We sell cleaning equipment to car owners and home workshops, and our range has no small machine that takes both dust and spills.
We want a 3 gallon wet and dry vacuum: a corded tub that is carried by hand, with a hose and tools.

1. Volume is 200,000 a year. Factory cost is at most US$27 complete, without the carton.
2. The tank holds 3 US gallons (11.4 L) to the brim. It takes at least 5 L of water in one go, then stops drawing by itself before water reaches the motor.
3. Sealed suction is at least 9 kPa and open airflow at least 20 L/s.
4. It can also blow through the same hose.
5. Hose ends and tools fit our 1 1/4 inch accessories: sockets 32 mm at the mouth, tapering 1 degree per side, 30 mm deep. The hose is at least 1.2 m long. Include a wide tool and one for gaps.
6. It stands in a car's footwell: at most 430 mm long, 280 mm wide and 400 mm high without the hose. Empty mass is at most 4 kg.
7. One hand carries it brim-full. It survives a short pull of three times its full weight.
8. It opens for emptying without tools, each release taking 10 to 40 N. Filters come off by hand.
9. It runs on 120 V, 60 Hz, at most 10 A, from two-slot polarised outlets without earth. The cord holds a 156 N pull. A 12 mm test finger reaches nothing live or turning. Splashes on the outside do no harm.
10. It works in garages from 0 to 40 °C on cold spills. A blocked hose must not damage it.

**Design reasoning**

**Decisions**

1. **What a full tub and a blocked hose ask for.** At the brief's limits the full machine weighs (4 + 11.4) × 9.81 = 151 N. Three times that is about 450 N, which passes from the handle through every joint to the tank. With the hose blocked the fan unloads and speeds up, so I design the tank for 14 kPa of suction, well above the 9 kPa asked.

2. **Motor above the water.** The motor, fan and filter form a head that sits on the tank.
   - A motor beside the tank would fit the footprint. It needs its own housing and a duct from the tank's top, and it hangs about 1 kg of motor to one side of the handle.
   - Sending the working air through the motor would save its cooling fan, but it would put wet air on 120 V windings. The two air streams stay apart.

3. **A long tub, not a round one.** Flanges and latches take about 38 mm of the 280 mm width. That leaves a round tank 234 mm inside, which needs 265 mm of height for 11.4 L. With 166 mm of head above the rim it stands 431 mm high, over the limit. The long tub has its rim at 215 mm and the whole stands 381 mm.

4. **One fan stage on the motor shaft.** Sealed pressure is roughly half of ρu². For 9 kPa the tip must run at √(2 × 9000 / 1.2) = 122 m/s, which is 97 mm across at 24,000 rpm. I choose 108 mm: 136 m/s and about 11 kPa.
   - Nine backward-curved blades are staked between two discs, all of 0.8 mm aluminium 5052-H32.
   - A collar on the fan cover runs in the 42 mm eye with 0.6 mm of gap, so little air goes round again.
   - A spiral chamber, opening from 58 to 78 mm radius, collects the air and leads it to a rear port. That port makes it a blower.

5. **Stopping before the water reaches the fan.** The hose port's lower edge is 155.5 mm above the ground. A 55 mm tall float rises 35.5 mm in the filter cage and closes a 37 mm seat. Its lower edge is then at 136 mm. It weighs 30 g and sinks 30 / 34.2 = 0.9 cm, so the water stands at 145 mm, just over 10 mm below the port. A deflector in the port turns the incoming jet down, away from the filter.

6. **Tank walls that suction can't fold.** The tank is injection-moulded PP. Blow moulding would be cheaper to tool, but it can't hold the rim's 3.2 mm tongue or the ribbed latch catches. Sides and floor are 4 mm, against 2.5 mm for the head body and top cover: buckling pressure rises with the second to third power of thickness, so this gives about 2.6 to 4.1 times as much. Bowed sides, twelve flutes and an arched, ribbed floor add stiffness.

7. **Latches without extra pieces.** Toggle clips would add several pieces and pins a side. The cost aim decides for two U-shaped tabs, 2.8 mm thick, moulded with the head body. Each crossbar rides over a ramp on the tank and springs under a catch with 3.4 mm of lap. A central pull of 450 N puts at most 225 N on each. The 0.7 mm of play lets them click home before the rim meets its stop. Latched, the tongue squeezes a 4 mm sponge strip to 3.4 mm or less, and suction pulls the joint down to its stop at 2.7 mm.

8. **A handle over the load.** The ABS V0 arch has 2.8 mm walls and three screws from inside the cover. With 450 N over the motor axis, the single rear screw takes 450 × 103 / 164 = 283 N. Two ribs across the cover therefore carry its seat.

9. **Splashes and live parts.** Two-slot outlets mean double insulation, with the rocker in the live core.
   - The motor's own fan draws room air in by one side vent. A close baffle leads it over the motor and out by the other.
   - A 3 mm kerb surrounds the motor well. Water that passes it leaves by two gutters level with the well's floor, and the windings begin 10 mm above that floor.
   - A partition shields the leads, and a sponge on it catches spray.

10. **Filters that come off by hand.** A foam sleeve stretches 6 to 14 % over the cage. For dust, a cloth bag goes over it, pinched by a push-on ring.

11. **One taper everywhere.** Both ports, both hose cuffs and both tools share the 32 mm taper, so hose and tools interchange.

**How the pieces are made**

At 200,000 a year each plastic piece earns its own steel injection mould.
- Tank: slide for the port, core fingers over the catches. "Cold spills only" is to be hot-stamped on its rear, under the rim; the model lacks this mark so far.
- Head body (PP V0): slide for the blower port. The mould halves shut off through the latch windows.
- Top cover (PP V0): vents open to its lower edge, so they need no slides.
- Handle (ABS V0): the mould halves meet in the switch's cut-out, so it needs no slide either.
- Filter cage (PP): a conical wall lets core and cavity meet in every slot, again without slides.
- Fan cover (PP-GF30), baffle (PP V0), float, grip insert and clamp ring (PP), cord clamp (PA6): straight pull.
- Hose port (PP) and cuffs (HDPE): tapered cores, slides for the barbs.
- Nozzle and crevice tool (PP): long cores. The nozzle's inside opens from its throat toward both ends, the crevice tool's toward its socket.
- Fan: blanked discs, blanked and curved blades, staked and balanced.
- Foam, gasket and cloth: die cut; the foam is glued and the cloth sewn.

**Bought**

Universal motor (8 A, 960 W, with thermal cut-out), rocker switch, cord with polarised plug, cord guard, corrugated hose, sponge strip and fasteners. One 4.2 × 16 screw serves 18 places.

**Assembly**

1. Screw the motor to the body from below. Fit washer, balanced fan, washer and nut.
2. Screw on the fan cover with its seal, then the cage with the float inside.
3. Clamp the cord and lay the leads. Press the sponge into its pocket and fit the baffle.
4. Screw the grip insert to the handle and the handle to the cover.
5. Lower the cover, drawing the switch leads through the cut-out. Screw it on, wire the switch and snap it in.
6. Press in the rim seal. Fit foam, cloth and ring.
7. Snap the port and its gasket into the tank. Latch the head on, then fit hose and tools.

**Check against the brief**

1. Cost: not costed; a priced parts list must first show US$27 or less. Moulded-in latches, a cage without slides and one common screw serve it.
2. Tank volume: met, about 11.5 L to the rim (11.4 L asked). With the rim at 195 mm and 3 mm walls it would hold 10.7 L, 6 % short. The 20 mm more add 20 × 0.051 = 1.0 L, and the thicker walls take back 0.2 L. The port sits higher with the rim, or the water would reach the port before the float shuts. Water intake: met, about 7.3 L (at least 5 L). That is only 63 % of the tank, because the level must stay below the port.
3. Suction and airflow: to be tested. I estimate 11 kPa and 25 to 30 L/s.
4. Blowing: met, as the hose also fits the rear port's taper.
5. Accessories: met, with sockets 32 mm at the mouth, 1 degree per side and at least 30 mm deep. The hose is over 1.3 m long, against 1.2 m.
6. Size: met, 384 × 252 × 381 mm over port collar, latch lips and handle (limits 430 × 280 × 400 mm). Mass: met, about 3.6 kg of 4 kg.
7. Carrying and the 450 N pull: to be tested. I expect it to hold as a short pull, with slight yielding at the latch windows' corners and one deck rib. Before release the corners need more than their 3 mm radius and the rib more than 1.4 mm. As a lasting load the handle is good for about 370 N, against 148 N when brim-full.
8. Latch force: not shown yet; I estimate 21 N, between the 10 and 40 N allowed. Tabs 2.1 mm thick would let go at about 9 N. At 2.8 mm it takes 9 × (2.8 / 2.1)³ = 21 N, enough to stay above 10 N when 40 °C softens them. Friction from the squeezed seal and stiffer plastic at 0 °C raise the force; both have to be worked out and the tabs' thickness set to suit. Filters by hand: met, only stretch and a push-on ring hold them.
9. Supply: met, 8 A of 10 A. Cord pull, test finger and splashes: to be tested.
10. Heat with a blocked hose: to be tested. At 40 °C I expect 3 mm sides on a 195 mm tank to stand about 14 kPa, which leaves no margin. At 4 mm they stand 14 × (4 / 3)² = 25 kPa, or over 20 kPa on a tank of 215 mm. Creep under a long blockage is still to be added to this sum. Hot water could still cave them in, so the tank is to be marked for cold spills only. Work at 0 °C isn't shown: plain PP turns brittle there, so tank, head body, top cover and tools need impact grades.

Other trade-offs: the latches have no stop against being bent too far. A cracked one could drop a full tub, so the head body must stop each tab just past its release; how has to be worked out. The model below still lacks this stop, and that holds up its release. Finger room under the grip is about 25 mm, tight for gloves, so the arch must rise; the height limit leaves 19 mm. The rim seal and the hose tapers hold by friction alone, and the cloth's ring has only a 0.2 mm bead besides. How hard each pulls off has yet to be measured.

design.py (build123d, millimetres) builds the pieces and their assembly, and ends with product, the parts list, where each made piece names the folder of its shop programs. Its other words: bodies: what moves as one, the first standing still; joins: how the copies of a body hold; joints: a tree, each at 0 in the pose drawn; after: joints that move first; holds_by: the pair that keeps a setting, or hand, or load; lifted: off the floor for this move; flexible: thin and springy; stops: copies that meet at the end of a range; cables: drawn only; order: each copy with the way it comes from, and how far; show: about six seconds of the product at work; comes_out: pulls right out; beside: lies by the product; limbs: a latch, tab or flap that bends as part of its piece; carries: the load of its use; yearly: how many are made in a year; spec: the ratings, loads, sizes and flows of such a product; turn: leaves its place by turning. Part 1 of 2:

FILE: design.py
"""3 gallon wet and dry vacuum. The port end faces -y. Pieces of the head have z = 0 at the tank's rim."""
import math
from functools import cache

from build123d import *


WALL, THIN, RIB = 2.5, 2, 1.4
DRAFT, SLIGHT = 1, 0.6  # as a rule; on ribs and in bores

# Thread-forming screws and their bosses
SCREW, SCREW_L, PILOT, CLEAR, BOSS = 4.2, 16, 3.3, 4.6, 8.6
SMALL, SMALL_L, SMALL_PILOT = 2.9, 6.5, 2.3

# 1 1/4 inch vacuum hose taper: both ports, both cuffs and both tools
TAPER_D, TAPER_L, TAPER, TAPER_FIT = 32, 30, 1, 0.04

# Tank
RIM, HALF_W, WAIST_Y = 215, 107, -8
PLAN = {-1: [(315, 30.5), (21, 82), (None, 90)], 1: [(500, 15), (110, 45), (22, 82), (None, 90)]}  # waist to front, to rear: radius, last heading
STEP_IN, TANK_DRAFT, BOTTOM_R = 3.8, 2, 14
TANK_WALL = 4  # sides and floor, thicker than the other mouldings so that suction doesn't cave them in
ARCH, ARCH_R, ARCH_RIBS, ARCH_PITCH = 9, (320, 1170), 6, 36  # the floor's rise, its radii across and along, its ribs
SPRUE_D, SPRUE_Z, SPRUE_DRILL = 4.4, 5, 6  # the sprue is drilled back, well clear of the ground
BAND_Z, DIP_Z, DIP_Y, SHOULDER_Y, PORT_DIP_R, LEDGE_R = 174, 131, 59, 120, 37, 3
FLUTES = [(-1, 90, 58), (-1, 24.5, 147), (-1, 11.5, 104), (1, 0, 104), (1, 7.5, 104), (1, 24.5, 147), (1, 90, 58)]  # end, heading, height
FLUTE_W, FLUTE_DEPTH, FLUTE_FLARE = 21, 4, 2
FLANGE, FLANGE_H = 8, 9
TONGUE, TONGUE_H, TONGUE_LAND, TONGUE_BEVEL, GROOVE, GROOVE_LEAD = (2.2, 5.4), 3, 1, 30, (1.5, 6.1), 0.6
SEAL_W, SEAL_H, SEAL_SET, LATCH_PLAY = 5, 4, 2.7, 0.7  # the sponge strip, free and squeezed
CATCH_X, CATCH_Z, CATCH_W, CATCH_LAND = 120, 194, 48, 4

# Vacuum port
PORT_Y, PORT_Z, COLLAR_D, COLLAR_H = -181.5, 174, 49, 14
PORT_D, PORT_L, PORT_KEY, BARB, BARB_Z, BARB_W, BARB_L = 37, 48, 4, 0.8, -TANK_WALL - 1.5, 18, 9
GASKET, GASKET_T, GASKET_SET, GASKET_Z = (39.5, 46), 3, 1.8, 0.8  # bore and outside; free and squeezed; its seat in the collar

# Head body
DECK_Z, DECK_TILT, DECK_IN = 33, 3.5, 7
TAB_X, TAB_T, TAB_LEAN, TAB_LOW, TAB_ROOT, TAB_R = 115.5, 2.8, 3, -37, 5, 1
TAB_W, WINDOW_W, LIP_W, LIP_OUT = (104, 90), (66, 54), (60, 70), 6  # at the top, at the bottom
LATCH_OPEN, LIFT = 11, 140
FLOOR_Z, WELL_IN, WELL_FRONT = 10, 14, -125  # the floor lies above the flange, so that it drains outward
KERB_H, DRAIN_Y, DRAIN_W, PARTITION_Z = 3, -92, 5, 55
MOTOR_Z, NEST_H, NEST_PLAY, NEST_REACH, SHAFT_GAP, SHAFT_COLLAR = 14, 8, 0.15, 67, 0.4, 3
SLAT_PITCH, SLAT_GAP, SLATS, SCREEN_H = 12, 8, 9, 13
TONGUE_R, VOLUTE, VOLUTE_H, DUCT_W, DUCT_END = 58, [(63, 180), (68, 248), (78, 385)], 21, 43, 95
FAN_GROOVE, DECK_RIBS = (-0.8, 3.8), (-126, -50, 34, 86)
BLOWER_Z, BLOWER_Y = 66, (64, 128)
TOWERS = [(s * x, y, z) for x, y, z in ((42, -92, 72), (58, 71, 94)) for s in (-1, 1)]
FAN_BOSS_R, CAGE_ANGLES, FAN_ANGLES, TAIL_BOSS = 87, (30, 150, 270), (210, 330), (38, 92)
BAFFLE_BOSS_Y, BAFFLE_BOSS_Z = 54, 25
CLAMP_AT, CLAMP_PITCH, CLAMP_T, CORD_D, CORD_GRIP, CORD_GROOVE = (39, 52, 32), 16, 4.5, 6, 4.4, 1
GUARD_Y, GUARD_D, GUARD_NECK, GUARD_GROOVE, GUARD_L = 107.6, 13, 9, 4.6, 36

# Top cover: its crown along the middle (y, z, fall at DOME_HALF), and its plan at two heights
DOME_HALF = 105
DOME = [(-180, -12, 40), (-166, 23, 40), (-146, 58, 40), (-114, 90, 37), (-70, 112.5, 30), (-10, 124.5, 22), (60, 130, 24), (130, 138, 35)]
COVER_LOW = (20, [(40, -170), (101, 0), (88, 98), (0, 114)])
COVER_HIGH = (140, [(11, -170), (65, 0), (70, 88), (0, 104)])
COVER_R, COVER_GAP = 18, 0.6
VENT_Y, VENT_L, VENT_H, VENT_FRAME = -12, 144, 11, 5

# Handle: its crown (y, z, fall at HANDLE_HALF), its side in plan and the opening under it
HANDLE_HALF, HANDLE_WALL, HANDLE_GAP, PANEL_T = 27, 2.8, 0.15, 2.3
HANDLE = [(-123, 60, 18), (-120.5, 92, 18), (-114, 119, 11), (-101, 139, 7), (-80, 153, 6), (-45, 162, 6),
          (0, 166, 7), (38, 163, 7), (62, 153, 7), (73, 138, 7), (76, 112, 7), (78, 60, 7)]
HANDLE_SIDE = [(27.5, -130), (17.5, -20), (15, 85)]
OPENING = [(-93.5, 110), (-90, 128), (-78, 140), (-58, 146), (-25, 150), (18, 152), (43, 149), (56, 137)]
FRONT_FOOT, FOOT_TILT = (-90, 113), 33
FOOT = [(0, 21.5, 19, 34.5), (9, 29.5, 35, 57.5), (20, 30, 35, 58)]  # drop, half width, to the corner, to the tip
REAR_FOOT, REAR_FOOT_R, REAR_FLARE, REAR_TILT = (58.5, 132.7), 22, 11, 2.5
SWITCH_AT, SWITCH_TILT, SWITCH_CUT, PANEL_W, PANEL_L = (-101.5, 132.5), 42, (19.4, 13), 24, (-13, 25)
ROCK = 10  # the rocker's tilt each way; its 19.2 x 13 cut-out is 0.2 longer in a panel this thick
PAD, PAD_NOTCH, PAD_DEPTH = [(14.5, -77), (7.5, 40)], 7, 0.6
GRIP_ENDS, GRIP_TILT, GRIP_Z, GRIP_H, GRIP_WALL = [(-54, 12.8), (33, 9.1)], 3.5, 156, 4.5, 1.8
GRIP_BOSSES = [(0, -46, 153), (0, 22, 157.3)]
HANDLE_BOSSES = [(-13, -103, 91, 35), (13, -103, 91, 35), (0, 61, 127, 23.5)]  # x, y, seat, depth of hole
SWITCH_WELL_Y, SWITCH_WELL, WIRE_Y, WIRE_HOLE, HANDLE_SEAT, COVER_BEAM = -88, (39, 28), -81, 16, 8, 18

# Motor, 76 x 25 stack, and the fan on it
STATOR_D, STATOR_FLATS, STACK, STATOR_BORE, NOSE, MOTOR_L, BRIDGE_W = 76, 65, 25, 42, 20, 80, 25
SHAFT, SHAFT_FLAT, SPACER_D, SPACER_L, SHAFT_L, SLINGER_D, MOTOR_HOLES = 8, 7, 12, 11.5, 28, 20, (56, 14)
FAN_WASHER, PAD_WASHER = (8.4, 24, 2), (4.3, 12, 1)  # ISO 7093 M8 and M4: bore, outside, thickness
IMPELLER_D, EYE_D, EYE_GAP, EYE_LAP, FAN_T, FAN_BORE = 108, 42, 0.6, 1, 0.8, 8.03
BLADES, BLADE_H, BLADE_L, BLADE_R, BLADE_CENTRE = 9, 8, 48, 43, (-13, -23.5)
LUG_ANGLES, LUG_L, LUG_SLOT, LUG_HEAD = (-21, 21), 7, 1, (1.6, 0.4)  # the head as staked: width, height

# Baffle, leads, fan cover, cage, float and filters
BAFFLE_R, BAFFLE_H, OUTLET_W, OUTLET_DRAFT, BAFFLE_GAP, STEADY_GAP = 43, 105, 113, 3, 0.4, 0.6
SPONGE, SPONGE_R, SPONGE_SET, POCKET_H, FOAM_T = (105, 38), 1, 8, 20, 10
LEAD_D, LEAD_Z, LEAD_ANGLES, SWITCH_TABS = 2.2, 21, (-60, 60), [(0, 0, -20), (7, 0, -20)]
FORK_W, FORK_SLOT, FORK_DEPTH = 8, 2, 6  # a lead is pressed into the slot
LIVE_FORKS, TALL_FORK = [(45, 26, 30), (38, -38, 30)], (0, -70, 58)
FAN_COVER_R, SEAT_D, SEAT_H = 84, 37, 10.5
COLLAR_R, CAGE_COLLAR, CAGE_R, CAGE_H, CAGE_TAPER, BARS, GUIDES, SKIRT_H = 61, 17, 49, 102, 3, 20, 5, 36
CAGE_BAND, CAGE_LEAD, SLEEVE_D = 8, 12, 110  # the foam sleeve seals on the band; the bars' tapered ends stretch it, by 6 to 14 %
FLOAT_D, FLOAT_H, FLOAT_WALL, FLOAT_REST = 66, 55, 2.5, 1.5  # heavy enough that air alone can't lift it
CLOTH_T, CLOTH_TOP, RING_H, RING_PINCH, BEAD = 1, 3.5, 10, 0.4, 0.2

# Hose and tools
HOSE_D, HOSE_ROOT, HOSE_PITCH = 38, 34, 7
HOSE_WALL, SPIGOT_L, SPIGOT_BARBS, CUFF_BORE = 1, 25, 3, 28
PORT_CUFF, TOOL_CUFF = 11, 52  # from the hose's end to the taper's gauge
HOSE_PATH = [(14, -258, 172), (42, -284, 170), (97, -287, 171), (168, -254, 184), (213, -192, 208), (222, -121, 227), (204, -28, 258),
             (166, 58, 294), (119, 138, 337), (60, 173, 375), (-1, 146, 380), (-82, 14, 353), (-126, -90, 307), (-154, -176, 238)]
HOSE_OUT, HOSE_SWING, HOSE_AWAY = 43, 45, 400  # out of the port, over the handle, clear of the tank
NOZZLE_AT, NOZZLE_LEAN = (-163.5, -307, 0), 28
HOOD = [(2.5, 142, 19.4, 1), (15, 139, 18.7, 0.5), (23, 73, 18.1, 9), (67, 15, 15.6, 15.5)]  # along the socket: place, width, depth to the front, to the back at the ends
SOCKET_D, SOCKET_TOP, NOZZLE_LIP, TEETH, TOOTH_PITCH, TOOTH_GAP = 36, 107, 3, 14, 8.6, 2.2
CREVICE = [(75, 33, 18), (190, 29, 12)]  # place, width, thickness
CREVICE_AT, CREVICE_TILT, PLUG_AT = (25, 240), 4.3, (190, 300, 7)

# Places that follow from the sizes
GROOVE_H = TONGUE_H + SEAL_SET
CEILING = FLOOR_Z - WALL
FAN_Z = CEILING - VOLUTE_H
CAGE_Z = FAN_Z - WALL
HUB_Z = MOTOR_Z - SPACER_L - FAN_WASHER[2] - FAN_T
SHROUD_Z = HUB_Z - BLADE_H - FAN_T
FLOAT_Z = CAGE_Z - CAGE_H + THIN + FLOAT_REST
FLOAT_TRAVEL = FAN_Z - SEAT_H - FLOAT_Z - FLOAT_H
SLEEVE_H = CAGE_H - CAGE_COLLAR
CLOTH_H = CAGE_H - CLOTH_TOP + FOAM_T + CLOTH_T
THROAT = SOCKET_TOP - TAPER_L - 3
HEAD = Pos(0, 0, RIM)
FLIP = Rot(180, 0, 0)
DECK = Plane(Pos(0, 0, DECK_Z) * Rot(DECK_TILT, 0, 0))
GUARD = DECK.location * Pos(CLAMP_AT[0], GUARD_Y, GUARD_D / 2) * Rot(-90, 0, 0)
LATCHES = [Pos(0, WAIST_Y) * Rot(0, 0, turn) for turn in (0, 180)]
PORT = Pos(0, PORT_Y, PORT_Z) * Rot(90, 0, 0)
BLOWER = Pos(0, BLOWER_Y[1], BLOWER_Z) * Rot(-90, 0, 0)
SWITCH = Pos(0, *SWITCH_AT) * Rot(SWITCH_TILT, 0, 0) * Rot(0, 0, 90)
INSERT = Plane(Pos(0, 0, GRIP_Z) * Rot(GRIP_TILT, 0, 0))
MOTOR = HEAD * Pos(0, 0, MOTOR_Z) * FLIP
BLADE_PLACES = [Rot(0, 0, k * 360 / BLADES) * Pos(*BLADE_CENTRE) * Rot(0, 0, 1) for k in range(BLADES)]
NOZZLE = Pos(NOZZLE_AT) * Rot(-NOZZLE_LEAN, 0, 0)
HOSE_START = PORT * Pos(0, 0, WALL + PORT_CUFF)
HOSE_END = NOZZLE * Pos(0, 0, SOCKET_TOP + TOOL_CUFF)
STANDING = (Align.CENTER, Align.CENTER, Align.MIN)


def tan(angle):
    return math.tan(math.radians(angle))


def polar(r, angle, z=0):
    return Vector(r, 0, z).rotate(Axis.Z, angle)


CAGE_BOSSES = [polar(FAN_BOSS_R, a) for a in CAGE_ANGLES]
FAN_BOSSES = [polar(FAN_BOSS_R, a) for a in FAN_ANGLES] + [Vector(s * TAIL_BOSS[0], TAIL_BOSS[1]) for s in (-1, 1)]
BAFFLE_BOSSES = [Vector(0, s * BAFFLE_BOSS_Y) for s in (-1, 1)]
CLAMP_BOSSES = [Vector(CLAMP_AT) + (s * CLAMP_PITCH / 2, 0, 0) for s in (-1, 1)]
LEAD_FORKS = [Pos(polar(BAFFLE_R - 1, a, LEAD_Z)) * Rot(0, 0, a + 90) for a in LEAD_ANGLES]
PARTITION_ENDS = [Vector(x, y) for x, y, _ in TOWERS if x > 0]
PARTITION_WAY = PARTITION_ENDS[1] - PARTITION_ENDS[0]
PARTITION = Plane(PARTITION_ENDS[0] + PARTITION_WAY / 2, x_dir=PARTITION_WAY)


def post(d, z0, z1, draft=SLIGHT, at=(0, 0)):
    """A drafted round: d across at z0, wider toward z1."""
    x, y, *_ = at
    h, base = abs(z1 - z0), Plane((x, y, z0), x_dir=(1, 0, 0), z_dir=(0, 0, z1 - z0))
    return Solid.make_cone(d / 2, d / 2 + h * tan(draft), h, base) if draft else Solid.make_cylinder(d / 2, h, base)


def pilot(mouth, end, at, d=PILOT):
    """The cored hole for a thread-forming screw: d across where the thread grips."""
    return post(d + 0.14, mouth, end, -SLIGHT, at)


def block(w, l, z0, z1, draft=SLIGHT, at=(0, 0)):
    """A drafted box: w x l at z0, wider toward z1."""
    x, y, *_ = at
    grow = 2 * abs(z1 - z0) * tan(draft)
    return Solid.make_loft([Pos(x, y, z) * Wire.make_rect(w + g, l + g) for z, g in ((z0, 0), (z1, grow))], ruled=True)


def under(plane, lift=0):
    """All that lies below a plane."""
    return Solid.make_box(800, 800, 400, Plane(plane.location * Pos(-400, -400, lift - 400)))


def over(plane, lift=0):
    """All that lies above a plane."""
    return under(plane, lift + 400)


def grown(face, grow, z):
    """An outline of lines and arcs, offset and lifted."""
    edges = face.outer_wire().offset_2d(grow, Kind.INTERSECTION).edges() if grow else face.edges()
    return Pos(0, 0, z) * Wire([e if e.geom_type == GeomType.LINE else Edge.make_three_point_arc(e @ 0, e @ 0.5, e @ 1) for e in edges])


def drafted(face, z0, grow0, z1, grow1):
    """The solid between two offsets of an outline."""
    return Solid.make_loft([grown(face, grow0, z0), grown(face, grow1, z1)], ruled=True)


def crown(rows, half, sink=0):
    """A solid under a line of (y, z, fall), whose back falls away to each side."""
    wires = []
    for x in (-half, 0, half):
        line = [Vector(x, y, z) + Vector(0, b[1] - a[1], a[0] - b[0]).normalized() * (sink + fall * bool(x))
                for a, (y, z, fall), b in zip([rows[0], *rows], rows, [*rows[1:], rows[-1]])]
        base = [line[-1], Vector(x, line[-1].Y, -60), Vector(x, line[0].Y, -60), line[0]]
        wires.append(Wire([Edge.make_spline(line), *Wire.make_polygon(base, close=False).edges()]))
    return Solid.make_loft(wires)


# ---------------------------------------------------------------- tank
def plan_arcs(end):
    """Centre, radius and headings of each arc from the waist to one end."""
    at, start = Vector(HALF_W, WAIST_Y), 0
    for r, stop in PLAN[end]:
        r = r or at.X / math.cos(math.radians(start))
        centre = at - polar(r, end * start)
        yield centre, r, start, stop
        at, start = centre + polar(r, end * stop), stop


def plan(grow):
    """The tank's outline at the rim, grown outward."""
    front, rear = ([[c + polar(r + grow, end * t) for t in (a, (a + b) / 2, b)] for c, r, a, b in plan_arcs(end)] for end in (-1, 1))
    right = [arc[::-1] for arc in front[::-1]] + rear
    left = [[Vector(-p.X, p.Y) for p in arc[::-1]] for arc in right[::-1]]
    return Wire([Edge.make_three_point_arc(*arc) for arc in right + left])


def tub(z0, grow0, z1, grow1):
    return Solid.make_loft([Pos(0, 0, z0) * plan(grow0), Pos(0, 0, z1) * plan(grow1)], ruled=True)


def hoop(span, z0, z1, draft=DRAFT):
    """A drafted rib along the rim, rooted at z0."""
    lean = abs(z1 - z0) * tan(draft)
    return tub(z0, span[1], z1, span[1] - lean) - tub(z0, span[0], z1, span[0] + lean)


def arch(lift):
    """The hollow under the floor, which leaves a foot all round."""
    across, along = ARCH_R
    axis = Axis((0, 0, ARCH - along), (1, 0, 0))
    with BuildPart() as hollow:
        with BuildSketch(Plane.XZ):
            with Locations((0, ARCH - across)):
                Circle(across + lift)
            Rectangle(4 * HALF_W, 4 * ARCH, mode=Mode.INTERSECT)
        revolve(axis=axis, revolution_arc=20)
    return hollow.part.rotate(axis, -10)


@cache
def tank_skin(inset):
    """The tank's outside, or with an inset the room in it."""
    low = -STEP_IN - RIM * tan(TANK_DRAFT)
    with BuildPart() as band:
        with BuildSketch(Plane.YZ.shift_origin((0, WAIST_Y, 0))) as side:
            half = [(DIP_Y, DIP_Z), (SHOULDER_Y, BAND_Z), (250, BAND_Z), (250, 250)]
            Polygon(*half, *[(-y, z) for y, z in half[::-1]], align=None)
            fillet(side.vertices().group_by(Axis.Y)[1].filter_by(lambda v: abs(v.X) < 200), 45)
            fillet(side.vertices().group_by(Axis.Y)[0], 10)
            if inset:
                offset(amount=-inset)
        extrude(amount=150, both=True)
        with BuildSketch(Plane.XZ.offset(160)) as front:
            with Locations((0, PORT_Z)):
                Circle(PORT_DIP_R)
            with Locations((0, BAND_Z + 25)):
                Rectangle(110, 50)
            fillet(front.vertices().filter_by(lambda v: abs(abs(v.X) - PORT_DIP_R) < 1), 8)
            if inset:
                offset(amount=-inset)
        extrude(amount=40)
        add(tub(0, -RIM * tan(DRAFT) - inset, RIM, -inset), mode=Mode.INTERSECT)
        if not inset:
            fillet(band.faces().filter_by(GeomType.CONE).edges().filter_by(lambda e: e.bounding_box().max.Z < BAND_Z + 1), LEDGE_R)
    with BuildPart() as skin:
        add(tub(inset, low + inset * tan(TANK_DRAFT) - inset, RIM, -STEP_IN - inset))
        fillet(skin.edges().group_by(Axis.Z)[0], BOTTOM_R - inset)
        for end, heading, high in FLUTES:
            centre, r = next((c, r) for c, r, a, b in plan_arcs(end) if heading <= b)
            foot, out = centre + polar(r + low - FLUTE_DEPTH - inset, end * heading), polar(1, end * heading, -tan(TANK_DRAFT))
            for s in (1, -1) if heading < 90 else (1,):
                way = Vector(s * out.X, out.Y, out.Z)
                with BuildSketch(Plane((s * foot.X, foot.Y, 0), x_dir=(-way.Y, way.X, 0), z_dir=way)):
                    with BuildLine():
                        w, top = FLUTE_W / 2 + inset, high - FLUTE_W / 2
                        flare = w + top * tan(FLUTE_FLARE)
                        legs = Polyline((w, top), (flare, -1), (-flare, -1), (-w, top))
                        TangentArc(legs @ 1, legs @ 0, tangent=legs % 1)
                    make_face()
                extrude(amount=10, dir=way, mode=Mode.SUBTRACT)
        add(band.part)
        add(arch(inset), mode=Mode.SUBTRACT)
    return skin.part


def catch():
    """The hollow, ribbed ramp under the flange on the +x side."""
    def side(inset, low):
        x, tip = HALF_W + FLANGE - 1 - inset, CATCH_X - inset
        return [(HALF_W - 2, low), (tip - 0.1, low), (tip, CATCH_Z + CATCH_LAND - inset / 2),
                (x, RIM - FLANGE_H + 2 - inset / 2), (x, RIM - 1 - inset), (HALF_W - 2, RIM - 1 - inset)]
    with BuildPart() as pockets:
        with BuildSketch(Plane.XZ):
            Polygon(*side(THIN, CATCH_Z - 1), align=None)
        extrude(amount=CATCH_W, both=True)
        pitch = (CATCH_W - THIN) / 4
        add([block(100, pitch - THIN, RIM, CATCH_Z - 2, at=(HALF_W, (k - 1.5) * pitch)) for k in range(4)], mode=Mode.INTERSECT)
    with BuildPart() as ramp:
        with BuildSketch(Plane.XZ):
            Polygon(*side(0, CATCH_Z), align=None)
        extrude(amount=CATCH_W, both=True)
        add(block(100, CATCH_W, CATCH_Z - 1, RIM, DRAFT, (HALF_W, 0)), mode=Mode.INTERSECT)
        add(pockets.part, mode=Mode.SUBTRACT)
    return ramp.part


def port_hole():
    with BuildPart() as hole:
        with BuildSketch(Plane(PORT)):
            Circle(PORT_D / 2 + 0.1)
            with Locations((0, PORT_D / 2)):  # keyway
                Rectangle(PORT_KEY + 0.4, 2.8)
        extrude(amount=-TANK_WALL - 2)
    return hole.part

@cache
def make_tank():
    with BuildPart() as tank:
        add(tank_skin(0))
        point = Solid.make_cone(SPRUE_DRILL / 2, 0, SPRUE_DRILL / 2 / tan(59), Plane((0, WAIST_Y, SPRUE_Z)))
        add(post(SPRUE_D, SPRUE_Z, ARCH + 1, TANK_DRAFT, (0, WAIST_Y)) - point)
        add(tub(RIM - FLANGE_H, FLANGE, RIM, FLANGE - 0.2) - hoop((-1, FLANGE - WALL + 0.2), RIM - FLANGE_H, RIM - WALL) - under(Plane.XY, RIM - FLANGE_H))
        add([hoop(TONGUE, RIM, RIM + TONGUE_LAND, 0), hoop(TONGUE, RIM + TONGUE_LAND, RIM + TONGUE_H, TONGUE_BEVEL)])  # its bevels find the groove and sink into the seal
        add([block(2 * HALF_W, THIN, 1, ARCH + 1, at=at.position) & arch(1) for at in GridLocations(1, ARCH_PITCH, 1, ARCH_RIBS)])
        with Locations(LATCHES):
            add(catch())
        for end, mode in ((-3, Mode.ADD), (3, Mode.SUBTRACT)):  # a flat seat for the gasket
            add(PORT * post(GASKET[1], GASKET_Z - GASKET_SET, end, DRAFT), mode=mode)
        add(tank_skin(TANK_WALL), mode=Mode.SUBTRACT)
        add(port_hole(), mode=Mode.SUBTRACT)
    return tank.part

@cache
def make_vacuum_port():
    end_d, bore_d = PORT_D - 2 * PORT_L * tan(DRAFT), TAPER_D - 2 * (PORT_L + WALL) * tan(TAPER)
    with BuildPart() as barbs:  # they snap behind the tank's wall
        with BuildSketch(Plane.XZ):
            Polygon((PORT_D / 2 - 1, BARB_Z), (PORT_D / 2 + BARB, BARB_Z), (PORT_D / 2 + BARB - 0.1, BARB_Z - 1), (PORT_D / 2 - 1, BARB_Z - BARB_L), align=None)
        revolve(axis=Axis.Z)
        Box(2 * PORT_D, BARB_W, 2 * PORT_L, mode=Mode.INTERSECT)
    with BuildPart() as port:
        add([post(COLLAR_D, GASKET_Z, COLLAR_H, -3), post(COLLAR_D, GASKET_Z, -2.4, -1)])
        chamfer(port.edges().sort_by(Axis.Z)[-1], 0.8)
        wall = PORT.inverse() * tub(0, -RIM * tan(DRAFT), RIM, 0)
        add([wall, post(GASKET[1] + 0.3, GASKET_Z, -3, DRAFT)], mode=Mode.SUBTRACT)  # the collar sits on the curved wall, round the gasket
        add(block(2 * COLLAR_D, BARB_W + 2, GASKET_Z, -3, DRAFT), mode=Mode.SUBTRACT)  # and is open where the barbs' slides pass
        add(post(COLLAR_D - 7, WALL + 0.5, COLLAR_H, 2), mode=Mode.SUBTRACT)
        add([post(PORT_D, 0, WALL, 0), post(PORT_D, 0, -PORT_L, -DRAFT)])
        with Locations((0, 0, -PORT_L)):  # deflector
            Sphere(end_d / 2, -90, 0, align=None)
        add(block(PORT_KEY, 2.4, WALL, BARB_Z + 1, -DRAFT, (0, PORT_D / 2)))
        add(barbs.part)
        add([post(TAPER_D, WALL, -PORT_L, -TAPER), post(TAPER_D, WALL, WALL + 1, 45)], mode=Mode.SUBTRACT)
        with Locations((0, 0, -PORT_L)):
            Sphere(bore_d / 2, -90, 0, align=None, mode=Mode.SUBTRACT)
        add([port_mouth(), under(Plane.XY, 0.3 - PORT_L - end_d / 2)], mode=Mode.SUBTRACT)  # with a flat for the sprue
    return port.part


def make_port_gasket():
    """Closed-cell sponge, drawn before it is squeezed: it seals the port and keeps its barbs tight."""
    return washer(*GASKET, GASKET_T)


def port_mouth():
    """What is cut from under the deflector, to send the jet down."""
    knee = Pos(0, -12, -TAPER_L - 6)
    return under(Plane(knee * Rot(-45, 0, 0))) & under(Plane(knee * Rot(-78, 0, 0)))


# ---------------------------------------------------------------- head body
def cover_plan(level):
    front, side, corner, back = level[1]
    with BuildSketch() as outline:
        with BuildLine():
            for s in (-1, 1):
                ThreePointArc([(s * x, y) for x, y in (front, side, corner)])
            ThreePointArc(corner, back, (-corner[0], corner[1]))
            Line(front, (-front[0], front[1]))
        make_face()
        fillet(outline.vertices().group_by(Axis.Y)[-1], COVER_R)
    return outline.face()


def well(grow, z0, z1, draft=DRAFT):
    """The motor well, which follows the cover's foot."""
    at = lambda z: grow - WELL_IN + (z - DECK_Z) * tan(draft)
    return drafted(cover_plan(COVER_LOW), z0, at(z0), z1, at(z1)) & block(400, 2 * (grow - WELL_FRONT), z0 - 1, z1 + 1, DRAFT)


def volute(grow, z0, z1, draft):
    """The spiral fan chamber and its way to the blower port."""
    rings = []
    for z, g in ((z0, grow), (z1, grow + abs(z1 - z0) * tan(draft))):
        half, spiral = DUCT_W / 2 + g, [polar(r + g, a) for r, a in VOLUTE]
        tongue = Vector(-half, math.sqrt((TONGUE_R + g) ** 2 - half ** 2))
        with BuildLine(mode=Mode.PRIVATE) as outline:
            first = ThreePointArc(tongue, *spiral[:2])
            TangentArc(*spiral[1:], tangent=first % 1)
            Polyline(spiral[2], (half - g / 2, DUCT_END + g), (-half, DUCT_END + g), tongue)
        rings.append(Pos(0, 0, z) * outline.wire())
    return Solid.make_loft(rings, ruled=True)


def spiral_rib(span, z0, z1):
    """A drafted rib along the fan chamber's outline, rooted at z0."""
    return volute(span[1], z0, z1, -SLIGHT) - volute(span[0], z0, z1, SLIGHT)


def blower_housing(grow, y0, y1):
    """A box with a round back, about the blower port."""
    half, r = DUCT_W / 2 + WALL + grow, TAPER_D / 2 + WALL + grow
    box = block(2 * half, y1 - y0, CEILING - (grow < 0), BLOWER_Z + 3 + grow, -SLIGHT, (0, (y0 + y1) / 2))
    barrel = Solid.make_cylinder(r, y1 - y0, Plane((0, y0, BLOWER_Z), x_dir=(0, 0, -1), z_dir=(0, 1, 0)))
    return box + (barrel & block(100, y1 - y0, CEILING - (grow < 0), 100, -SLIGHT, (0, (y0 + y1) / 2)))


TAB_FACE = Plane((TAB_X, 0, 0), x_dir=(0, 1, 0), z_dir=(1, 0, tan(TAB_LEAN)))


def tab_window():
    with BuildPart() as window:
        with BuildSketch(TAB_FACE.offset(-8)) as outline:
            top, low = WINDOW_W[0] / 2, WINDOW_W[1] / 2
            bar = (CATCH_Z - RIM - LATCH_PLAY) / math.cos(math.radians(TAB_LEAN))
            Polygon((low, bar), (top, FLANGE_H + 1), (-top, FLANGE_H + 1), (-low, bar), align=None)
            fillet(outline.vertices().group_by(Axis.Y)[0], 3)
        extrude(amount=20)
    return window.part


def tab():
    """The latch tab on the +x side: two legs, a crossbar and a finger lip."""
    top, low = TAB_W[0] / 2, TAB_W[1] / 2
    with BuildPart() as latch:
        with BuildSketch(TAB_FACE.offset(TAB_T)) as face:
            Polygon((low, TAB_LOW), (top, 0), (top - 0.3, FLANGE_H - 0.3), (0.3 - top, FLANGE_H - 0.3), (-top, 0), (-low, TAB_LOW), align=None)
            fillet(face.vertices().group_by(Axis.Y)[0], 6)
        extrude(amount=-TAB_T - 7)
        fillet(latch.edges().filter_by(Axis.Y).group_by(Axis.Z)[-1].sort_by(Axis.X)[-1], 2)
        with BuildSketch(TAB_FACE):
            with Locations((0, TAB_ROOT - 50)):
                Rectangle(200, 100)
        extrude(amount=-8, mode=Mode.SUBTRACT)
        fillet(latch.edges().sort_by_distance(TAB_FACE.from_local_coords((0, TAB_ROOT, 0)))[0], TAB_R)
        add(tab_window(), mode=Mode.SUBTRACT)
        for inset, mode in ((0, Mode.ADD), (THIN, Mode.SUBTRACT)):
            rows = ((TAB_LOW, LIP_W[1], LIP_OUT), (CATCH_Z - RIM - LATCH_PLAY - 0.4 - inset, LIP_W[0], 1.6))
            rings = [Wire.make_polygon([TAB_FACE.from_local_coords((s * (w / 2 - inset), z, n - inset)) for s, n in ((-1, 1), (1, 1), (1, TAB_T + out), (-1, TAB_T + out))])
                     for z, w, out in rows]
            add(Solid.make_loft(rings, ruled=True), mode=mode)
    return latch.part


def step(inset, z0):
    """The lid's raised step, which climbs to the rear."""
    return Solid.make_loft([Pos(0, 0, z0) * plan(-inset), DECK.offset(-inset).location * plan(-DECK_IN - inset)], ruled=True)


def drains(grow):
    """A gutter from the well through each side of the step."""
    return block(300, DRAIN_W + 2 * grow, FLOOR_Z - grow, DECK_Z + 10, DRAFT, (0, DRAIN_Y))


def nest(grow=0, draft=SLIGHT):
    """Four ribs that frame the motor's bridge and carry it out to the fan chamber's wall."""
    x, y = (side / 2 + NEST_PLAY + THIN / 2 for side in (STATOR_FLATS, BRIDGE_W))
    rib = lambda w, l, at: block(w + 2 * grow, l + 2 * grow, FLOOR_Z + NEST_H + grow, FLOOR_Z - 1, draft, at)
    along = [rib(2 * NEST_REACH, THIN, (0, s * y)) & over(Plane(PARTITION.origin, z_dir=PARTITION.y_dir)) for s in (-1, 1)]
    return along + [rib(THIN, NEST_REACH - 2, (s * x, t * (NEST_REACH + 2) / 2)) for s in (-1, 1) for t in (-1, 1)]


def fork_plate(place, grow=0, thick=THIN):
    """A plate from the well's floor to just above a lead."""
    with BuildPart() as plate:
        low = FLOOR_Z - 1 - place.position.Z
        with BuildSketch(Plane.XY.offset(LEAD_D + grow)):
            Rectangle(FORK_W + 2 * grow, thick)
        with BuildSketch(Plane.XY.offset(low)):
            Rectangle(FORK_W + 2 * grow - 2 * low * tan(3), thick - 2 * low * tan(SLIGHT))
        loft()
    return place * plate.part


def fork(place):
    return fork_plate(place) - place * block(FORK_SLOT, 10, LEAD_D - FORK_DEPTH, LEAD_D + 1, DRAFT)


def sponge_pocket():
    """A low front wall beside the partition, with two slots to drain it, and a tall channel for each end of the sponge."""
    length, top = SPONGE[0] - FOAM_T + SPONGE_SET, PARTITION_Z - SPONGE[1] + POCKET_H
    with BuildPart() as pocket:
        add(block(length + 2 * RIB, SPONGE_SET + 1.5 * RIB, PARTITION_Z, FLOOR_Z, at=(0, -(SPONGE_SET + 1.5 * RIB) / 2)))
        add(block(length, 2 * SPONGE_SET + RIB, PARTITION_Z, FLOOR_Z, -SLIGHT), mode=Mode.SUBTRACT)
        add(block(length - 12, 40, top, PARTITION_Z + 1, DRAFT), mode=Mode.SUBTRACT)  # the sponge's face stays open to the vent
        add([block(DRAIN_W, 40, FLOOR_Z, PARTITION_Z + 1, DRAFT, (s * length / 4, 0)) for s in (-1, 1)], mode=Mode.SUBTRACT)
    return pocket.part


@cache
def make_head_body():
    with BuildPart() as screen:  # a kerb all round the well, with slats on it behind the cover's vents
        add(well(WALL - 0.2, COVER_LOW[0], 60, -SLIGHT))
        add((block(300, VENT_L + 10, 60, 0, DRAFT, (0, VENT_Y)) & under(DECK, SCREEN_H)) + under(DECK, KERB_H), mode=Mode.INTERSECT)
        add(under(DECK, -1), mode=Mode.SUBTRACT)
        with Locations(DECK), GridLocations(1, SLAT_PITCH, 1, SLATS):
            add(block(300, SLAT_GAP, KERB_H, 20, DECK_TILT + DRAFT), mode=Mode.SUBTRACT)
    with BuildPart() as body:
        add(step(0, FLANGE_H))
        fillet(body.faces().sort_by(Axis.Z)[-1].edges(), WALL)
        add(tub(0, FLANGE, FLANGE_H, FLANGE - 0.2))
        chamfer(body.faces().filter_by(Plane.XY).sort_by(Axis.Z)[-1].outer_wire().edges(), 1)
        add([step(WALL, FLANGE_H - WALL), tub(0, -0.1, FLANGE_H - WALL, -0.3), hoop(GROOVE, 0, GROOVE_H)], mode=Mode.SUBTRACT)
        add(hoop((GROOVE[0] - GROOVE_LEAD, GROOVE[1] + GROOVE_LEAD), 0, 2 * GROOVE_LEAD, 45), mode=Mode.SUBTRACT)
        add([place * tab() - tub(-1, FLANGE - 1.5, FLANGE_H + 1, FLANGE - 1.5) for place in LATCHES])
        add(well(WALL, CEILING, 60) & under(DECK, -1))
        add(screen.part)
        add([block(300, RIB, FLANGE_H, 60, at=(0, y)) & step(WALL / 2, FLANGE_H - 1) for y in DECK_RIBS])  # they brace the well's corners and the latches' roots
        add(drains(THIN) & step(WALL / 2, CEILING - 1))
        add([well(0, FLOOR_Z, 70), drains(0)], mode=Mode.SUBTRACT)
        # Fan chamber and blower port
        add(spiral_rib((0, WALL), CEILING, FAN_Z + SEAL_SET))
        web = lambda length, x, y: block(length, RIB, FAN_Z + SEAL_H + 1, CEILING, at=(x, y))  # these tie the bosses to its wall
        reach = dict.fromkeys(CAGE_ANGLES + FAN_ANGLES, FAN_BOSS_R) | {270: -WELL_FRONT}
        webs = [Rot(0, 0, a) * web(r, r / 2, 0) for a, r in reach.items()]
        add([w - volute(WALL / 2, FLOOR_Z, FAN_Z, 0) for w in (*webs, web(2 * TAIL_BOSS[0], 0, TAIL_BOSS[1]))])
        add(blower_housing(0, *BLOWER_Y) & (over(DECK, -1) + well(1, CEILING, 60)))
        add(blower_housing(-WALL, BLOWER_Y[0] + WALL, DUCT_END - 0.2), mode=Mode.SUBTRACT)
        pocket = block(DUCT_W, BLOWER_Y[1] - DUCT_END - 2 * WALL - 0.4, CEILING - 1, BLOWER_Z + 0.5, -SLIGHT, (0, (BLOWER_Y[1] + DUCT_END) / 2 + 0.2))
        add(pocket - BLOWER * post(TAPER_D + 2 * THIN, 0, -40, -TAPER), mode=Mode.SUBTRACT)
        add(BLOWER * post(TAPER_D, 0, DUCT_END - BLOWER_Y[1] - 2, -TAPER), mode=Mode.SUBTRACT)
        # The motor stands on four pads, so that what passes the shaft's collar is vented under its bearing
        add([*nest(), post(SPACER_D + 2 * (SHAFT_GAP + THIN), CEILING - SHAFT_COLLAR, CEILING)])
        add(post(SPACER_D + 2 * SHAFT_GAP, FLOOR_Z, CEILING - SHAFT_COLLAR), mode=Mode.SUBTRACT)
        for x, y, _ in (at.position for at in GridLocations(*MOTOR_HOLES, 2, 2)):
            add(block(9, 8, MOTOR_Z, FLOOR_Z, at=(x + math.copysign(0.5, x), y)))
            add(post(CLEAR, CEILING, MOTOR_Z, at=(x, y)), mode=Mode.SUBTRACT)
        # A partition keeps splashes and probes from the leads, which lie in forks; the sponge is pressed into a drained pocket on it
        add(PARTITION * block(PARTITION_WAY.length, RIB, PARTITION_Z, FLOOR_Z))
        add(PARTITION * sponge_pocket())
        add([fork(place) for place in (*LEAD_FORKS, *map(Pos, LIVE_FORKS), Pos(TALL_FORK))])
        add(block(RIB, FORK_W, TALL_FORK[2] - 10, FLOOR_Z, DRAFT, TALL_FORK))
        # Towers and bosses
        for x, y, z in TOWERS:
            add(post(14, z + THIN, FLOOR_Z, DRAFT, (x, y)))
            add([post(9.6, z - WALL, CEILING, DRAFT, (x, y)), post(CLEAR, z - WALL, z, at=(x, y)), post(BOSS + 0.4, z, z + THIN, 8, (x, y))], mode=Mode.SUBTRACT)
        for at in CAGE_BOSSES + FAN_BOSSES:
            add(post(BOSS, FAN_Z, CEILING, at=at))
            add(pilot(FAN_Z, CEILING, at), mode=Mode.SUBTRACT)
        x, y, z = CLAMP_AT
        add(block(CLAMP_PITCH, THIN, z + CORD_GROOVE - CORD_GRIP, FLOOR_Z, at=CLAMP_AT))  # the cord's saddle, and a strut that takes its pull to the wall
        add(block(THIN, 50, z - CORD_D, FLOOR_Z, at=(x, y + 25)) & well(1, CEILING, 60))
        for at, z in [(at, BAFFLE_BOSS_Z) for at in BAFFLE_BOSSES] + [(at, at.Z) for at in CLAMP_BOSSES]:
            add(post(BOSS, z, FLOOR_Z, at=at))
            add(pilot(z, FLOOR_Z, at), mode=Mode.SUBTRACT)
    return body.part


# ---------------------------------------------------------------- cover and handle
def cover_sides(inset):
    return Solid.make_loft([grown(cover_plan(level), -inset, level[0]) for level in (COVER_LOW, COVER_HIGH)], ruled=True)


@cache
def dome(inset):
    return cover_sides(inset) & crown(DOME, DOME_HALF, inset)


def vent(grow):
    """The low arch in each side of the cover."""
    with BuildPart() as arch:
        with BuildSketch(Plane(DECK.location * Plane.YZ.location)) as outline:
            half, top = VENT_L / 2 + grow, VENT_H + grow
            Polygon((VENT_Y + half + 6, -5), (VENT_Y + half - 2, top), (VENT_Y - half + 2, top), (VENT_Y - half - 6, -5), align=None)
            fillet(outline.vertices().group_by(Axis.Y)[-1], 14 + grow)
        extrude(amount=200, both=True)
    return arch.part


def rear_notches():
    """Where the blower port and the cord pass the cover's back."""
    x, _, z = GUARD.position
    with BuildPart() as notches:
        with BuildSketch(Plane.XZ.offset(-DUCT_END)):
            with BuildLine():
                r = GUARD_NECK / 2 + 0.1
                legs = Polyline((x + r, z), (x + r + 1, DECK_Z), (x - r - 1, DECK_Z), (x - r, z))
                TangentArc(legs @ 1, legs @ 0, tangent=legs % 1)
            make_face()
        extrude(amount=100, dir=(0, 1, 0))
        add(blower_housing(0.4, DUCT_END, DUCT_END + 100))
    return notches.part


@cache
def make_top_cover():
    with BuildPart() as cover:
        add(dome(0))
        add(dome(-1.5) & vent(VENT_FRAME))
        add([dome(WALL), dome(WALL - 1.5) & vent(VENT_FRAME - WALL)], mode=Mode.SUBTRACT)
        add([under(DECK, COVER_GAP), vent(0), rear_notches()], mode=Mode.SUBTRACT)
        _, y, z, _ = HANDLE_BOSSES[-1]  # two beams carry the handle's rear seat to the bosses
        add([block(200, RIB, z - COVER_BEAM, z + 10, at=(0, y + s * (BOSS / 2 + 2))) & dome(WALL / 2) for s in (-1, 1)])
        for x, y, z in TOWERS:  # bosses
            ribs = [block(w, l, z + 4, z + 50, at=(x, y)) for w, l in ((RIB, 24), (24, RIB))]
            add((post(BOSS, z, z + 40, at=(x, y)) + ribs) & dome(WALL / 2))
            add(pilot(z, z + 40, (x, y)) & crown(DOME, DOME_HALF, THIN), mode=Mode.SUBTRACT)
        for x, y, z, _ in HANDLE_BOSSES:  # sunk seats for the handle
            add(post(BOSS + 5, z - WALL, z + 20, DRAFT, (x, y)) & crown(DOME, DOME_HALF, 1))
            add([post(BOSS + 0.5, z, z + 20, DRAFT, (x, y)), post(CLEAR, z - WALL, z, at=(x, y))], mode=Mode.SUBTRACT)
        add((post(WIRE_HOLE + 2 * RIB, 120, 95, DRAFT, (0, WIRE_Y)) & crown(DOME, DOME_HALF, -KERB_H)) - crown(DOME, DOME_HALF, 1))  # a kerb round the leads' hole
        add(post(WIRE_HOLE - 0.6, 95, 120, DRAFT, (0, WIRE_Y)), mode=Mode.SUBTRACT)
    return cover.part

def handle_skin(inset):
    """The handle's arch on its two flared feet, or with an inset the room in it."""
    with BuildSketch() as outline:
        with BuildLine():
            for s in (-1, 1):
                ThreePointArc([(s * x, y) for x, y in HANDLE_SIDE])
            for x, y in HANDLE_SIDE[::2]:
                Line((x, y), (-x, y))
        make_face()
    with BuildPart() as heel:  # the rear foot, a cove all round
        with BuildSketch(Plane.XZ):
            Polygon((0, -8), (REAR_FOOT_R - inset + 0.1, -8), (REAR_FOOT_R - inset - 0.1, REAR_FLARE - 2), (0, REAR_FLARE - 2), align=None)
            with Locations((REAR_FOOT_R + 0.5, REAR_FLARE)):
                Circle(REAR_FLARE + inset, mode=Mode.SUBTRACT)
        revolve(axis=Axis.Z)
    with BuildPart() as skin:
        add(drafted(outline.face(), 70, -inset - 0.6, 170, -inset - 0.6 - 100 * tan(1.5)) & crown(HANDLE, HANDLE_HALF, inset))
        if not inset:
            fillet(skin.edges().filter_by(lambda e: e.center().Z > 100), 3)
        feet = []
        for drop, half, corner, tip in FOOT:
            with BuildSketch(Plane(Pos(0, *FRONT_FOOT) * Pos(0, 0, -drop - 0.6 * inset) * Rot(FOOT_TILT, 0, 0))) as foot:
                with BuildLine():
                    x = half - 0.9 * inset
                    ThreePointArc((-0.9 * x, -corner), (0, inset - tip), (0.9 * x, -corner))
                    Polyline((0.9 * x, -corner), (x, 5), (-x, 5), (-0.9 * x, -corner))
                make_face()
            feet.append(foot.sketch)
        loft(feet, ruled=True)
        add(Pos(0, *REAR_FOOT) * Rot(REAR_TILT, 0, 0) * heel.part)
    return skin.part


def opening():
    """The hand's way under the arch."""
    (y0, z0), (y1, z1) = OPENING[0], OPENING[-1]
    with BuildPart() as way:
        with BuildSketch(Plane.YZ):
            with BuildLine():
                Spline(*OPENING, tangents=[(0.05, 1), (0.3, -1)], tangent_scalars=(1, 1))
                Polyline((y1, z1), (y1 + (z1 - 40) * tan(DRAFT), 40), (y0 - (z0 - 40) * tan(DRAFT), 40), (y0, z0))
            make_face()
        extrude(amount=100, both=True)
    return way.part


def between_legs(wall, draft):
    """The room between the handle's two cross walls, or with a wall the room that they take too."""
    (y0, z0), (y1, z1) = OPENING[0], OPENING[-1]
    with BuildPart() as span:
        with BuildSketch(Plane.YZ):
            Polygon(*[(y + s * (wall + (z - at) * tan(draft)), z) for y, at, s, z in ((y0, z0, -1, 50), (y1, z1, 1, 50), (y1, z1, 1, 175), (y0, z0, -1, 175))], align=None)
        extrude(amount=50, both=True)
    return span.part

def switch_panel(wall=0):
    """The flat, round-topped recess for the switch; its sides rise along the mould's pull."""
    with BuildPart() as panel:
        for rise, grow in ((0, 2 * wall), (20, 2 * wall + 2)):
            with BuildSketch(Plane(Pos(0, 0, rise - wall / math.cos(math.radians(SWITCH_TILT))) * SWITCH)) as outline:
                with Locations((sum(PANEL_L) / 2, 0)):
                    Rectangle(PANEL_L[1] - PANEL_L[0] + grow, PANEL_W + grow)
                fillet(outline.vertices().group_by(Axis.X)[-1], (PANEL_W + grow) / 2 - 1)
        loft()
    return panel.part


@cache
def make_handle():
    front, rear = OPENING[0][0], OPENING[-1][0]
    room = handle_skin(HANDLE_WALL) - switch_panel(PANEL_T)
    within = crown(HANDLE, HANDLE_HALF, HANDLE_WALL / 2) - switch_panel(1)
    oval = (Pos(0, SWITCH_WELL_Y) * SlotOverall(*SWITCH_WELL, rotation=90)).face()
    shaft = lambda grow, draft: drafted(oval, 90, grow, 170, grow + 80 * tan(draft))
    with BuildPart() as pad:  # shallow thumb panel along the top
        with BuildSketch(Plane.XY.offset(140)):
            with BuildLine():
                (x0, y0), (x1, y1) = PAD
                ThreePointArc((-x0, y0), (0, y0 + PAD_NOTCH), (x0, y0))
                Polyline((x0, y0), (x1, y1), (-x1, y1), (-x0, y0))
            make_face()
        extrude(amount=40)
        add(crown(HANDLE, HANDLE_HALF, PAD_DEPTH), mode=Mode.SUBTRACT)
    with BuildPart() as gussets:
        with BuildSketch(Plane.YZ):
            with BuildLine():
                web = ThreePointArc((rear + 0.5, OPENING[-1][1] - 0.5), (rear - 3, 146), (rear - 9, 153))
                Polyline(web @ 1, (rear - 9.5, 170), (rear + 0.5, 170), web @ 0)
            make_face()
        extrude(amount=20, both=True)
        add([block(1.2, 100, 130, 171, at=(x, rear)) for x in (-5, 0, 5)], mode=Mode.INTERSECT)
    with BuildPart() as webs:  # they tie the front bosses to the walls and back the grip insert
        for x, y, z, _ in HANDLE_BOSSES[:2]:
            top = z + HANDLE_SEAT
            add([block(14, RIB, top, 150, at=(x + math.copysign(7, x), y)), block(RIB, 20, top, 150, at=(x, y - 10)), post(BOSS + 0.3, top, 150, at=(x, y))])
        (_, y0, z0), (_, y1, z1) = GRIP_BOSSES
        add(block(RIB, y1 - y0 - 12, z0 - 4, 170, at=(0, (y0 + y1) / 2)) & over(INSERT, GRIP_WALL - GRIP_H))
        add(handle_skin(HANDLE_WALL / 2), mode=Mode.INTERSECT)
    with BuildPart() as handle:
        add(handle_skin(0))
        add([opening(), pad.part, switch_panel()], mode=Mode.SUBTRACT)
        add(room & between_legs(0, -DRAFT), mode=Mode.SUBTRACT)
        add(shaft(0, SLIGHT) & within & block(100, 30, 80, 175, at=(0, front + 14)))  # room for the push-on receptacles on the switch's tabs
        add(room - (between_legs(THIN, SLIGHT) - shaft(-THIN, -SLIGHT)), mode=Mode.SUBTRACT)
        add([gussets.part & within, webs.part & within])
        add(crown(DOME, DOME_HALF, -HANDLE_GAP), mode=Mode.SUBTRACT)
        for x, y, z, deep in HANDLE_BOSSES:
            add(post(BOSS - 0.2, z, 170, at=(x, y)) & within)
            add(pilot(z, z + deep, (x, y)), mode=Mode.SUBTRACT)
        for x, y, z in GRIP_BOSSES:
            add(post(6, z, 170, at=(x, y)) & within)
            add(pilot(z, z + SMALL_L - 1, (x, y), SMALL_PILOT), mode=Mode.SUBTRACT)
        with BuildSketch(Plane(SWITCH)):
            Rectangle(*SWITCH_CUT)
        extrude(amount=-PANEL_T - 0.5, mode=Mode.SUBTRACT)
    return handle.part


def grip_skin(inset):
    (y0, r0), (y1, r1) = GRIP_ENDS
    lean = math.degrees(math.asin((r0 - r1) / (y1 - y0)))
    with BuildPart() as skin:
        with BuildSketch(Plane(INSERT.location * Rot(0, 180, 0))):
            with BuildLine():
                front = CenterArc((0, y0), r0 - inset, 180 - lean, 180 + 2 * lean)
                rear = CenterArc((0, y1), r1 - inset, lean, 180 - 2 * lean)
                Line(front @ 1, rear @ 0)
                Line(rear @ 1, front @ 0)
            make_face()
        extrude(amount=GRIP_H - inset, taper=GRIP_TILT + DRAFT)
        fillet(skin.faces().sort_by(Axis(INSERT.origin, INSERT.z_dir))[0].edges(), GRIP_H - 0.5 - inset)
    return skin.part


@cache
def make_grip_insert():
    with BuildPart() as insert:
        add(grip_skin(0))
        add(grip_skin(GRIP_WALL), mode=Mode.SUBTRACT)
        for x, y, z in GRIP_BOSSES:  # screw pockets
            add(post(9, z, z - 9, at=(x, y)) - under(INSERT, 1 - GRIP_H))
            add([post(6, z - GRIP_WALL, z - 9, DRAFT, (x, y)), post(SMALL + 0.4, z, z - 9, at=(x, y))], mode=Mode.SUBTRACT)
    return insert.part


# ---------------------------------------------------------------- inside the head, all
def baffle_skin(inset):
    half = OUTLET_W / 2 - inset
    with BuildPart() as duct:  # to the left vent; its roof lies over the slats
        with BuildSketch(Plane.XY.offset(FLOOR_Z)):
            end = -HALF_W - inset
            Polygon((0, half - 24), (-45, half), (end, half), (end, -half), (-45, -half), (0, 24 - half), align=None)
        extrude(amount=50, taper=OUTLET_DRAFT)
        add(over(DECK, SCREEN_H + BAFFLE_GAP + THIN - inset), mode=Mode.SUBTRACT)
    with BuildPart() as skin:
        add(post(2 * (BAFFLE_R - inset), FLOOR_Z, FLOOR_Z + BAFFLE_H - inset, -DRAFT))  # close round the stator, so that air goes through the motor
        fillet(skin.edges().sort_by(Axis.Z)[-1], 8 - inset)
        add(duct.part)
        with BuildSketch(Plane.XY.offset(FLOOR_Z)):  # hoods over the two bosses
            SlotCenterToCenter(2 * BAFFLE_BOSS_Y, BOSS + 1 + 2 * (THIN - inset), rotation=90)
        extrude(amount=BAFFLE_BOSS_Z - FLOOR_Z + THIN - inset, taper=DRAFT)
    return skin.part


def baffle_notches():
    """Over the motor's ribs and the leads' forks, and two weep holes in the duct."""
    weeps = block(6, 2 * OUTLET_W, FLOOR_Z + 2.5, FLOOR_Z - 1, 10, (-65, 0))
    return [*nest(BAFFLE_GAP, OUTLET_DRAFT), *(fork_plate(place, BAFFLE_GAP, 8) for place in LEAD_FORKS), weeps]


@cache
def make_baffle():
    top = FLOOR_Z + BAFFLE_H
    with BuildPart() as baffle:
        add(baffle_skin(0))
        eaves = cover_sides(WALL + BAFFLE_GAP + 0.2) & over(DECK, SCREEN_H + BAFFLE_GAP)  # the duct ends at the well's wall and its roof at the cover, so that warm air must leave
        add(well(-BAFFLE_GAP, 0, DECK_Z + 20) + eaves, mode=Mode.INTERSECT)
        add(baffle_skin(THIN), mode=Mode.SUBTRACT)
        steady = block(12, 1.2, MOTOR_Z + NOSE + STACK / 2 + 3, top, at=(STATOR_D / 2 + STEADY_GAP + 6, 0))  # ribs that catch the motor in a knock
        add([(Rot(0, 0, angle) * steady) & baffle_skin(THIN / 2) for angle in range(45, 360, 90)])
        with BuildSketch(Plane.XY.offset(top)):  # air inlet
            Circle(26)
            Circle(7, mode=Mode.SUBTRACT)
            with PolarLocations(16, 12):
                Rectangle(24, 2, mode=Mode.SUBTRACT)
        extrude(amount=-THIN, mode=Mode.SUBTRACT)
        for at in BAFFLE_BOSSES:
            add(post(CLEAR + 0.4, FLOOR_Z, BAFFLE_BOSS_Z + THIN, at=at), mode=Mode.SUBTRACT)
        add(baffle_notches(), mode=Mode.SUBTRACT)
    return baffle.part


def make_filter_sponge():
    """It faces the inlet vent, where it catches spray and quietens the motor; the air passes over it."""
    with BuildPart() as sponge:
        with BuildSketch():
            RectangleRounded(*SPONGE, SPONGE_R)
        extrude(amount=FOAM_T)
    return sponge.part


def blade_band(thick, length, z0, z1):
    """A length of the blade's backward curve."""
    arc = math.degrees(length / BLADE_R)
    return Pos(0, 0, z0) * Rot(0, 0, -arc / 2) * (Solid.make_cylinder(BLADE_R + thick / 2, z1 - z0, angle=arc) - Solid.make_cylinder(BLADE_R - thick / 2, z1 - z0))


def make_impeller_blade(head=LUG_HEAD):
    """Two lugs on each edge pass through the discs and are staked over."""
    wide, high = head
    with BuildPart() as blade:
        add(blade_band(FAN_T, BLADE_L, 0, BLADE_H))
        with Locations(*[Rot(0, 0, angle) for angle in LUG_ANGLES]):
            add(blade_band(FAN_T, LUG_L, -FAN_T, BLADE_H + FAN_T))
            add([blade_band(wide, LUG_L, z, z + high) for z in (-FAN_T - high, BLADE_H + FAN_T)])
    return blade.part


def lug_places():
    return [blade * Rot(0, 0, angle) * Pos(BLADE_R - LUG_L ** 2 / BLADE_R / 16, 0) * Rot(0, 0, 90) for blade in BLADE_PLACES for angle in LUG_ANGLES]


def fan_disc(bore, flat=None):
    with BuildPart() as disc:
        with BuildSketch():
            Circle(IMPELLER_D / 2)
            Circle(bore / 2, mode=Mode.SUBTRACT)
            if flat:
                with Locations((flat, 0)):
                    Rectangle(bore, bore)
            with Locations(lug_places()):
                SlotCenterToCenter(LUG_L, LUG_SLOT, mode=Mode.SUBTRACT)
        extrude(amount=FAN_T)
    return disc.part


def make_impeller():
    """The back disc, clamped between two steel washers and keyed on the shaft's flat."""
    # The staked wheel is balanced to G6.3 by nibbling the rim beyond the blades; the nicks are left out
    return fan_disc(FAN_BORE, SHAFT_FLAT + FAN_BORE - SHAFT)


def make_impeller_shroud():
    return fan_disc(EYE_D)
